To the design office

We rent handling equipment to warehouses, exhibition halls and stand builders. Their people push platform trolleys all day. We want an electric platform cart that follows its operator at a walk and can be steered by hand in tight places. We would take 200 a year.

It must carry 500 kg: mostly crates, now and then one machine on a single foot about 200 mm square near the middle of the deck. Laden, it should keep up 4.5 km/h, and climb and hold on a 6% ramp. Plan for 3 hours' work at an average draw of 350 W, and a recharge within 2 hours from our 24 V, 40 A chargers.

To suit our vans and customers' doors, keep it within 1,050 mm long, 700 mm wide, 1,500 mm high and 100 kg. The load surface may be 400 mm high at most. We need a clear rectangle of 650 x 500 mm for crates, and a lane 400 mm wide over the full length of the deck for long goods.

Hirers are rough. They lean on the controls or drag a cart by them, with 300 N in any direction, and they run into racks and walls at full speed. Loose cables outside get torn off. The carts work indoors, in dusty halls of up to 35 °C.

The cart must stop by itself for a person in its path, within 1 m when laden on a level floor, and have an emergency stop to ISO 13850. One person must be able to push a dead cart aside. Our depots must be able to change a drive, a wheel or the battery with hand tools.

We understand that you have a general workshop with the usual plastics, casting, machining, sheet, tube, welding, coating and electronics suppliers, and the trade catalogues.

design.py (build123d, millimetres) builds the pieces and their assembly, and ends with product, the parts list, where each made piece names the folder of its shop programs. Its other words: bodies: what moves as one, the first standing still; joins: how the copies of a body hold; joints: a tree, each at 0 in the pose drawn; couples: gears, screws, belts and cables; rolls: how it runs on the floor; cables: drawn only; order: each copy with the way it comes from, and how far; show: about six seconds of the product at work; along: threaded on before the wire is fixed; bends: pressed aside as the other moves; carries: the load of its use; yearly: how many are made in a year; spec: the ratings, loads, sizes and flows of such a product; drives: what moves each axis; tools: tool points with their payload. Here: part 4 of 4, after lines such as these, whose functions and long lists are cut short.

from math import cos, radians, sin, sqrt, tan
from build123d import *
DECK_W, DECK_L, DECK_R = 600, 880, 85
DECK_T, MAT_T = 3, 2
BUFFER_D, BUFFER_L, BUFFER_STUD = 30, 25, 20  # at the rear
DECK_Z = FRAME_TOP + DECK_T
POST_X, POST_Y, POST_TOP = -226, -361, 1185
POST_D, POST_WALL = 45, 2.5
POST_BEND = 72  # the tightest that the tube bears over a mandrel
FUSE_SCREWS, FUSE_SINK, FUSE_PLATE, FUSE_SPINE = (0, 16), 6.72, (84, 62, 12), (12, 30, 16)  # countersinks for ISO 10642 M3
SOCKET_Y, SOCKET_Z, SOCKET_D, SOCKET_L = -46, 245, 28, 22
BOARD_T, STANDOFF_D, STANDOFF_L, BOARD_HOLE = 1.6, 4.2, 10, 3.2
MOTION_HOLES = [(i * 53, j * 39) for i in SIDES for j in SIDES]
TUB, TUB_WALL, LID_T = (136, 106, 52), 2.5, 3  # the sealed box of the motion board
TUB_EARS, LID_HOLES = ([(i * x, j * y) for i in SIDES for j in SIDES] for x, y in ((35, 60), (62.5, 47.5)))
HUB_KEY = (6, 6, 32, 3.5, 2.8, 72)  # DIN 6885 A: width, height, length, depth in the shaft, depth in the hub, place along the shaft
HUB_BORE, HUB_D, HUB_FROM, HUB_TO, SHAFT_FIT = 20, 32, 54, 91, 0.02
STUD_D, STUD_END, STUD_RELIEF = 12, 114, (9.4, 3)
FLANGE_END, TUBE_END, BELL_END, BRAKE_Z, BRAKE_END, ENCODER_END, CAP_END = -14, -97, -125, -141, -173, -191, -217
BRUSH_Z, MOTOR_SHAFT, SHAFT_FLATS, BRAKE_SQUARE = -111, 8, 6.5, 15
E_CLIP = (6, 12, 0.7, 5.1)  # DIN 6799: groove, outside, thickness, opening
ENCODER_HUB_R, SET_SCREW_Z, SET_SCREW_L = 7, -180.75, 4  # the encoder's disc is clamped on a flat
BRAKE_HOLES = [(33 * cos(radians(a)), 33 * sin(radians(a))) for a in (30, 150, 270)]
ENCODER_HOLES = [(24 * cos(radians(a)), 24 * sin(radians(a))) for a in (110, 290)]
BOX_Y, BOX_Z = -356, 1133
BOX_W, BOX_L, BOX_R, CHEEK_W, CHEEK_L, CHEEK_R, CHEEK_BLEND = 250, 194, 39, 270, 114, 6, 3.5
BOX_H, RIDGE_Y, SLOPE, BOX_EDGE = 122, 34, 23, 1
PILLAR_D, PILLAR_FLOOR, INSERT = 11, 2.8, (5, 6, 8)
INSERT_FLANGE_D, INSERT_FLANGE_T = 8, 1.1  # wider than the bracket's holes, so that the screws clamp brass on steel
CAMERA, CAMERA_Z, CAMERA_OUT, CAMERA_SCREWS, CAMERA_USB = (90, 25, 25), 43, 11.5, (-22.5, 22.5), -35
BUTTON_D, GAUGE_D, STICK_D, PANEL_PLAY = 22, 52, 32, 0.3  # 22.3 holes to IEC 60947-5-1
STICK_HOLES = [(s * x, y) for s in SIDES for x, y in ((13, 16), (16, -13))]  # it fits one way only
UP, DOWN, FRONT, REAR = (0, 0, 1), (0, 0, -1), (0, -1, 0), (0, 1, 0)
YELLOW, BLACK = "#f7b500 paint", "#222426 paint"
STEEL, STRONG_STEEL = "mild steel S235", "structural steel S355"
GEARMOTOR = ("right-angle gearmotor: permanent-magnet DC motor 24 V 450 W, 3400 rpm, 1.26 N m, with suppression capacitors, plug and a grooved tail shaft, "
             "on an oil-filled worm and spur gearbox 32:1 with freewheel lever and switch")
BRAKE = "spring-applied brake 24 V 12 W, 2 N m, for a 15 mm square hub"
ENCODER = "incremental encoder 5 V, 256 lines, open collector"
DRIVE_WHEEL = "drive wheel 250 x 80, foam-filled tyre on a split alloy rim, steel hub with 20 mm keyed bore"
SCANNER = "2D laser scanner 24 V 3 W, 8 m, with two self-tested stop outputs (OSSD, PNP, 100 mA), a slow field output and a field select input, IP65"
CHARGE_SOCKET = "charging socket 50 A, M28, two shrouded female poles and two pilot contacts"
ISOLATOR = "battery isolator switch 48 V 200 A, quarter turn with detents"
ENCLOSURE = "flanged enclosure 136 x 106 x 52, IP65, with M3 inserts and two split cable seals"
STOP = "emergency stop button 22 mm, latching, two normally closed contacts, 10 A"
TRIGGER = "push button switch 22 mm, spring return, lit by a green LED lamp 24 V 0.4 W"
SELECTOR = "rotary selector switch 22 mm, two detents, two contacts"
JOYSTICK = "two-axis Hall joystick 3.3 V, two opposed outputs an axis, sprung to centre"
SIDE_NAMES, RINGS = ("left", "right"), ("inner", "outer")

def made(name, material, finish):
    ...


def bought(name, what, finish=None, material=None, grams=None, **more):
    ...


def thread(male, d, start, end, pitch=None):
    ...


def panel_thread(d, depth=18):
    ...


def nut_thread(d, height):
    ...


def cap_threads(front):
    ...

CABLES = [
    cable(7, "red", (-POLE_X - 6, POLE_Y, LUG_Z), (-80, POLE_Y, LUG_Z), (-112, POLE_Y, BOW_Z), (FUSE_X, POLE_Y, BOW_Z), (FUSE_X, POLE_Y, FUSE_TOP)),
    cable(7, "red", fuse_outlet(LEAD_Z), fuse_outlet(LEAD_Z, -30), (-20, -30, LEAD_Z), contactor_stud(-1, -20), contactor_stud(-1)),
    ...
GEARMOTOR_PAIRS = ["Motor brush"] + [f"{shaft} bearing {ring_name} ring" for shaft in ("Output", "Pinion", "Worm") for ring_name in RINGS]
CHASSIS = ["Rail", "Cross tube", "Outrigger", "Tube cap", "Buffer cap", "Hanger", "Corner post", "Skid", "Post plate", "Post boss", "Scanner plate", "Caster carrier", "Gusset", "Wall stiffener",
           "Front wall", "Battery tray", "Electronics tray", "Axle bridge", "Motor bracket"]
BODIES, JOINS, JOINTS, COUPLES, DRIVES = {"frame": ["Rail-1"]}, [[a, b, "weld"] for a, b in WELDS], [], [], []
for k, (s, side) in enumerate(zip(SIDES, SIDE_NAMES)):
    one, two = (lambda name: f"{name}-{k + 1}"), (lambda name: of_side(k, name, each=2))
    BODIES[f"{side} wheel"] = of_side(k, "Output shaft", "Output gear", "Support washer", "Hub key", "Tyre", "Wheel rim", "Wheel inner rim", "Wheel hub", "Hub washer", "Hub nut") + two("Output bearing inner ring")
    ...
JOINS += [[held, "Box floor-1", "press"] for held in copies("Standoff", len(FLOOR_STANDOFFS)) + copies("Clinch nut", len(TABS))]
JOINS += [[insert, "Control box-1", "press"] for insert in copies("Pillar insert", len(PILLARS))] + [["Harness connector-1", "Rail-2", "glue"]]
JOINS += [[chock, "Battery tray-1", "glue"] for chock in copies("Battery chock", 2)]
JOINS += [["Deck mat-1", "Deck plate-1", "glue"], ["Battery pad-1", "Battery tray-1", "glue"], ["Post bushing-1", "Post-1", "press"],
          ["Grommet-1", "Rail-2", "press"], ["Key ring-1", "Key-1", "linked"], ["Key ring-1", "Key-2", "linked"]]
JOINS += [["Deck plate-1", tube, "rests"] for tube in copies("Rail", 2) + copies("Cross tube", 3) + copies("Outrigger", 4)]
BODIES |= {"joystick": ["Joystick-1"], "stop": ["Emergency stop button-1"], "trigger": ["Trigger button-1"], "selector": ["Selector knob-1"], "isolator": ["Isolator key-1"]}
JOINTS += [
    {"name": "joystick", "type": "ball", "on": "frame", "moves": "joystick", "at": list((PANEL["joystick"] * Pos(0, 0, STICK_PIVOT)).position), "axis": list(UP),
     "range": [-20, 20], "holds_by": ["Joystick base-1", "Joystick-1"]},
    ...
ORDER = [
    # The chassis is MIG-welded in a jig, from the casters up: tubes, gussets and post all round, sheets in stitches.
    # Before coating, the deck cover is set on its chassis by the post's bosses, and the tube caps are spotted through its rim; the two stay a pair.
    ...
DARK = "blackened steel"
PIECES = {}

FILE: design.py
for entry in [
    *[made(name, STRONG_STEEL if name in ("Battery tray", "Axle bridge") else STEEL, BLACK) for name in CHASSIS + ["Bumper", "Service cover", "Battery strap"]],
    *[made(name, STEEL, YELLOW) for name in ("Deck rim", "Post", "Post foot", "Head flange", "Head bracket")], made("Deck plate", STRONG_STEEL, YELLOW),
    made("Deck mat", "rubber EPDM", "#a2a4a5 plastic"), made("Battery pad", "foam", "black plastic"),
    *[made(name, "galvanised steel DX51D", "zinc steel") for name in ("Rim shim", "Thin rim shim")],
    made("Box floor", "steel DC01", "#777a7c paint"), made("Control box", "PA6-GF30", "#6c7174 plastic"), made("Brake cover", "PA6-GF30", "#2a2b2d plastic"),
    made("Motion board", "FR4", "green plastic"), made("Panel board", "FR4", "green plastic"),

    *[bought(name, GEARMOTOR, BLACK, "aluminium") for name in ("Gear case", "Gear case lid")], bought("Oil plug", GEARMOTOR, "zinc steel", "steel"),
    *[bought(name, GEARMOTOR, "steel", "steel") for name in ["Worm", "Pinion shaft", "Output gear"] + GEARMOTOR_PAIRS[1:]], bought("Worm wheel", GEARMOTOR, "bronze", "phosphor bronze"),
    bought("Output shaft", GEARMOTOR, "steel", "steel", threads=[thread(True, STUD_D, (0, 0, STUD_END), (0, 0, HUB_TO - 1 + STUD_RELIEF[1]))]),
    *[bought(name, GEARMOTOR, "black rubber", "rubber NBR") for name in ("Output seal", "Input seal", "Freewheel seal", "Motor coupling")],
    bought("Freewheel lever", GEARMOTOR, "#c8202c paint", "aluminium"), *[bought(name, GEARMOTOR, "black plastic", "PA6") for name in ("Freewheel switch", "Motor plug")],
    bought("Motor stator", GEARMOTOR, "#17181a paint", "steel", 1350), bought("Motor rotor", GEARMOTOR, "copper", "steel", 1750),
    bought("Motor flange", GEARMOTOR, BLACK, "aluminium", 140), bought("Motor brush", GEARMOTOR, "black plastic", "carbon", 8),
    bought("Motor brush bell", GEARMOTOR, "aluminium", "aluminium", 330,
           threads=[thread(False, 4, (x, y, BRAKE_Z), (x, y, BRAKE_Z + 11)) for x, y in BRAKE_HOLES] + cap_threads(True)),
    *[bought(f"Motor {end} bearing {ring_name} ring", GEARMOTOR, "steel", "steel", grams) for end, ring_name, grams in
      (("front", "inner", 12), ("front", "outer", 25), ("tail", "inner", 4), ("tail", "outer", 8))],
    bought("Brake", BRAKE, "zinc steel", "steel", 620, threads=[thread(False, 3, (x, y, BRAKE_END), (x, y, BRAKE_END + 8)) for x, y in ENCODER_HOLES] + cap_threads(False)),
    bought("Brake disc", BRAKE, "#5a4632 plastic", "bakelite", 25), bought("Brake hub", "steel hub 15 square x 13, 8 mm bore with two flats, supplied loose with the brake", "steel", "steel"),
    bought("Brake hub clip", f"DIN6799 {E_CLIP[0]}"), bought("Encoder set screw, nylon patch", f"ISO4026 M3x{SET_SCREW_L}", DARK), bought("Encoder", ENCODER, "black plastic", "PC", 18),
    bought("Encoder disc", ENCODER, "aluminium", "aluminium", 4, threads=[thread(False, 3, (ENCODER_HUB_R, 0, SET_SCREW_Z), (SHAFT_FLATS / 2, 0, SET_SCREW_Z))]),
    *[bought(f"Caster bearing {ring_name} ring", "BEARING 6200") for ring_name in RINGS],
    bought("Hub key", f"parallel key DIN 6885 A {HUB_KEY[0]} x {HUB_KEY[1]} x {HUB_KEY[2]}", "steel", "steel"),
    bought("Support washer", "support washer DIN 988 S 20 x 28 x 2, hardened", "steel", "spring steel"), bought("Wheel hub", DRIVE_WHEEL, "zinc steel", "steel"),
    bought("Tyre", DRIVE_WHEEL, "#2b2c2e rubber", "rubber NR", 2100), bought("Wheel rim", DRIVE_WHEEL, "aluminium", "aluminium", 400),
    bought("Wheel inner rim", DRIVE_WHEEL, "black paint", "aluminium", 300), bought("Hub washer", "heavy washer DIN 6340 M12, 35 x 5, hardened", "zinc steel", "steel"), bought("Hub nut", "ISO7040 M12"),
    bought("Caster plate", "swivel caster fork with double ball race, for a 150 x 50 wheel, 400 kg", "zinc steel", "steel", 620),
    bought("Caster fork", "swivel caster fork with double ball race, for a 150 x 50 wheel, 400 kg", "zinc steel", "steel", 800),
    bought("Caster wheel", "polyurethane wheel 150 x 50, 400 kg", "black plastic", "PA6", 370), bought("Caster tread", "polyurethane wheel 150 x 50, 400 kg", "#dd6420 plastic", "TPU", 335),
    bought("Caster sleeve", "spacer tube 15 x 10.2 x 34", "zinc steel", "steel"), bought("Caster spacer", "spacer ring 15 x 10.2 x 3", "zinc steel", "steel"),
    bought("Caster axle", "caster axle bolt M10 x 80 with plain shank, class 8.8", "zinc steel", "steel", threads=[thread(True, 10, (0, 0, -54), (0, 0, -80))]), bought("Caster nut", "ISO7040 M10"),

    bought("Battery", "lithium-ion battery 24 V 60 Ah in a case 280 x 200 x 108, with BMS, protection and thermistor", "#30343a plastic", "ABS", 11000),
    bought("Charging socket", CHARGE_SOCKET, "chrome", "brass", 70, threads=panel_thread(SOCKET_D) + [thread(True, 30, (0, 0, 11), (0, 0, 3), 1.5)]),
    bought("Socket cap", "screw cap M30 x 1.5 with chain", "chrome", "brass", 20, threads=[thread(False, 30, (0, 0, 3.5), (0, 0, 11), 1.5)]),
    bought("Socket nut", "ring nut M28 x 1.5", "chrome", "brass", threads=nut_thread(SOCKET_D, 5)),
    bought("Main fuse", "fuse block 58 V with bolt-down fuses 80 A and 50 A and a blade fuse 5 A", "black plastic", "PA6-GF30", 160,
           threads=[thread(False, 3, (0, y, 0), (0, y, 9)) for y in FUSE_SCREWS]),
    bought("Battery isolator", ISOLATOR, "black plastic", "PA6-GF30", 150), bought("Isolator key", ISOLATOR, "#c8202c plastic", "PA6", 8),
    bought("Contactor", "DC contactor 100 A, coil 24 V 8 W, with auxiliary contact, sealed", "black plastic", "PA6-GF30", 380),
    bought("Precharge resistor", "wire-wound resistor 220 ohm 25 W in an aluminium housing", "aluminium", "aluminium", 15),
    bought("Converter", "DC-DC converter 24 V to 12 V, 30 W, potted", "aluminium", "aluminium", 170),
    bought("Motor driver", "two-channel DC motor driver 24 V, 2 x 60 A peak, CAN, with enable input, IP65", "aluminium", "aluminium", 750),
    bought("Board box", ENCLOSURE, "#6c7174 plastic", "PC",
           threads=[thread(False, 3, (x, y, z), (x, y, z - 8)) for holes, z in ((MOTION_HOLES, STANDOFF_L), (LID_HOLES, TUB[2])) for x, y in holes]),
    *[bought(f"{end} cable seal", ENCLOSURE, "black rubber", "rubber EPDM") for end in ("Front", "Rear")],
    bought("Board box lid", "enclosure lid 136 x 106 with gasket", "#6c7174 plastic", "PC"),
    bought("Laser scanner", SCANNER, "#8d949c plastic", "PC", 110), bought("Scanner window", SCANNER, "#55565e plastic", "PC", 6), bought("Scanner cap", SCANNER, "#3f4248 plastic", "PC", 14),
    bought("Vision computer", "single-board vision computer 12 V 15 W with heat sink", "#24282a plastic", "aluminium", 170),
    bought("Fan", "axial fan 60 x 60 x 25, 12 V 1.5 W, 35 m3/h, 45 Pa, ball bearings, with tachometer lead", "black plastic", "PBT-GF30", 60), bought("Fan nut", "ISO10511 M4"),
    bought("Sounder", "piezo sounder 22 mm for panel mounting, 24 V 0.7 W, 90 dB at 1 m", "black plastic", "PA6", 20, threads=panel_thread(BUTTON_D)),
    bought("Camera", "stereo depth camera 90 x 25 x 25, USB 5 V", "aluminium", "aluminium", 68, threads=[thread(False, 3, (x, 0, 0), (x, 0, 6)) for x in CAMERA_SCREWS]),
    bought("Camera window", "stereo depth camera 90 x 25 x 25, USB 5 V", "black plastic", "glass", 4),
    bought("Emergency stop switch", STOP, "#f2c21a plastic", "PA6", 35, threads=panel_thread(BUTTON_D)),
    bought("Emergency stop button", STOP, "#c8202c plastic", "PA6", 12),
    bought("Trigger switch", TRIGGER, "chrome", "stainless steel", 40, threads=panel_thread(BUTTON_D)),
    bought("Trigger button", TRIGGER, "#12b58e plastic", "PC", 4),
    bought("Selector switch", SELECTOR, "chrome", "stainless steel", 40, threads=panel_thread(BUTTON_D)),
    bought("Selector knob", SELECTOR, "black plastic", "PA6", 5),
    bought("Key switch", "key switch 22 mm, 10 A, with two keys", "chrome", "zinc", 60, threads=panel_thread(BUTTON_D)),
    bought("Key", "key switch 22 mm, 10 A, with two keys", "nickel", "brass", 9), bought("Key ring", "split key ring 30", "nickel", "spring steel"),
    bought("Panel nut", "panel nut M22 x 1.5", "nickel", "brass", threads=nut_thread(BUTTON_D, 4)),
    bought("Battery gauge", "battery gauge 24 V, 52 mm", "black plastic", "ABS", 55, threads=panel_thread(GAUGE_D)),
    bought("Gauge glass", "battery gauge 24 V, 52 mm", "#c3c8cc plastic", "acrylic", 4),
    bought("Gauge nut", "ring nut M52 x 1.5", "black plastic", "PA6", threads=nut_thread(GAUGE_D, 6)),
    bought("Joystick base", JOYSTICK, "aluminium", "aluminium", 70, threads=[thread(False, 3, (x, y, 0), (x, y, 4.5)) for x, y in STICK_HOLES]),
    bought("Joystick", JOYSTICK, "#34363a plastic", "PA6", 25),
    bought("Joystick boot", JOYSTICK, "black rubber", "rubber", 6),
    bought("Grommet", "cable bushing 20 x 17 x 20", "black rubber", "rubber EPDM"), bought("Post bushing", "slit tube end plug 45 x 2.5, gripping an 8 mm cable", "black rubber", "rubber EPDM"),
    bought("Lead grommet", "slit grommet 20 x 10 for a 3 mm wall", "black rubber", "rubber EPDM"), bought("Cable clip", "self-adhesive cable clip 8 mm", "black plastic", "PA6"),
    *[bought(name, f"sealed latching in-line connector, {ways} ways, 5 A, in a self-adhesive holder", "black plastic", "PA6") for name, ways in (("Harness connector", 10), ("Drive connector", 8))],
    bought("Battery chock", "self-adhesive rubber block 60 x 41 x 15", "black rubber", "rubber EPDM"), bought("Tray grommet", "slit grommet 20 x 10 for a 4 mm wall", "black rubber", "rubber EPDM"),
    bought("Rear buffer", "rubber buffer 30 x 25 with stud M8 x 20", "black rubber", "rubber NR", 33, threads=[thread(True, 8, (0, 0, 0), (0, 0, -BUFFER_STUD))]),
    bought("Pillar insert", "knurled heat-set insert M5 x 8 for a 6 hole, with a flange 8 x 1.1", "brass", "brass", threads=[thread(False, INSERT[0], (0, 0, INSERT_FLANGE_T), (0, 0, -INSERT[2]))]),
    bought("Standoff", "STANDOFF M3x10"), bought("Fuse screw, thread lock", "ISO10642 M3x10", DARK), bought("Rim screw", "ISO10642 M5x16", DARK),
    bought("Caster screw", "ISO4017 M8x20"), bought("Caster washer", "ISO7089 M8"), bought("Clinch nut", "CLINCH M3"),
    *[bought(name, f"ISO4762 {size}", DARK) for name, size in (("Gearbox screw", "M8x20"), ("Brake screw", "M4x40"), ("Strap screw, thread lock", "M6x12"))],
    *[bought(name, f"ISO7380 {size}", DARK) for name, size in (("Foot screw", "M8x25"), ("Flange screw", "M5x10"), ("Pillar screw", "M5x12"), ("Floor screw", "M3x8"), ("Joystick screw", "M3x8"), ("Lid screw", "M3x8"),
                                                               ("Service screw, thread lock", "M3x6"), ("Tray screw, nylon patch", "M4x8"), ("Scanner screw, nylon patch", "M4x8"), ("Encoder screw", "M3x8"),
                                                               ("Brake cover screw", "M3x8"), ("Board screw", "M3x8"), ("Camera screw, thread lock", "M3x6"), ("Fan screw", "M4x35"))],
]:
    PIECES |= entry

PAYLOAD_KG = 500
HAND = 300  # newtons: someone leans on the box, or drags the cart by its post

product = {
    "name": "Follow-me electric platform cart, a mobile robot for 500 kg",
    "yearly": 200,
    "pieces": PIECES,
    "bodies": BODIES,
    "joins": JOINS,
    "joints": JOINTS,
    "couples": COUPLES,
    "drives": DRIVES,
    "bends": [["Joystick boot-1", "Joystick-1"]],
    "rolls": {"along": list(FRONT), "wheels": [[f"{side} {name}", f"{tread}-{k + 1}"] for name, tread in (("wheel", "Tyre"), ("caster wheel", "Caster tread")) for k, side in enumerate(SIDE_NAMES)]},
    "tools": [{"on": "Deck mat-1", "at": [0, 0, DECK_Z + MAT_T], "payload_kg": PAYLOAD_KG}],
    "carries": [{"on": ["Deck plate-1"], "newtons": PAYLOAD_KG * 9.81}],
    "cables": CABLES,
    "order": ORDER,
    "show": [
        {"move": {"selector": -45, "trigger": -2}, "seconds": 0.5},
        {"move": {"trigger": 0, "roll": 700}, "seconds": 2},
        {"move": {"selector": 0, "joystick.lean": 18}, "seconds": 0.5},
        {"move": {"left caster swivel": 180, "right caster swivel": 180, "joystick.lean": 0, "joystick.tilt": -18}, "seconds": 1},
        {"move": {"roll": 0}, "seconds": 2},
        {"move": {"joystick.tilt": 0, "stop": -4}, "seconds": 0.5},
    ],
    "spec": {"size": [DECK_W, 937, 1335], "grams": 90600, "volts": 24, "watts": 350, "run_hours": 3,
             "loads": [{"on": "Control box-1", "newtons": HAND, "way": list(DOWN), "at": [BOX_W / 2 - 15, BOX_Y + RIDGE_Y + 10, BOX_Z + BOX_H]},
                       {"on": "Post-1", "newtons": HAND, "way": [-1, 0, 0], "at": [POST_X + POST_D / 2, POST_Y, POST_TOP - POST_BEND]}]},
}
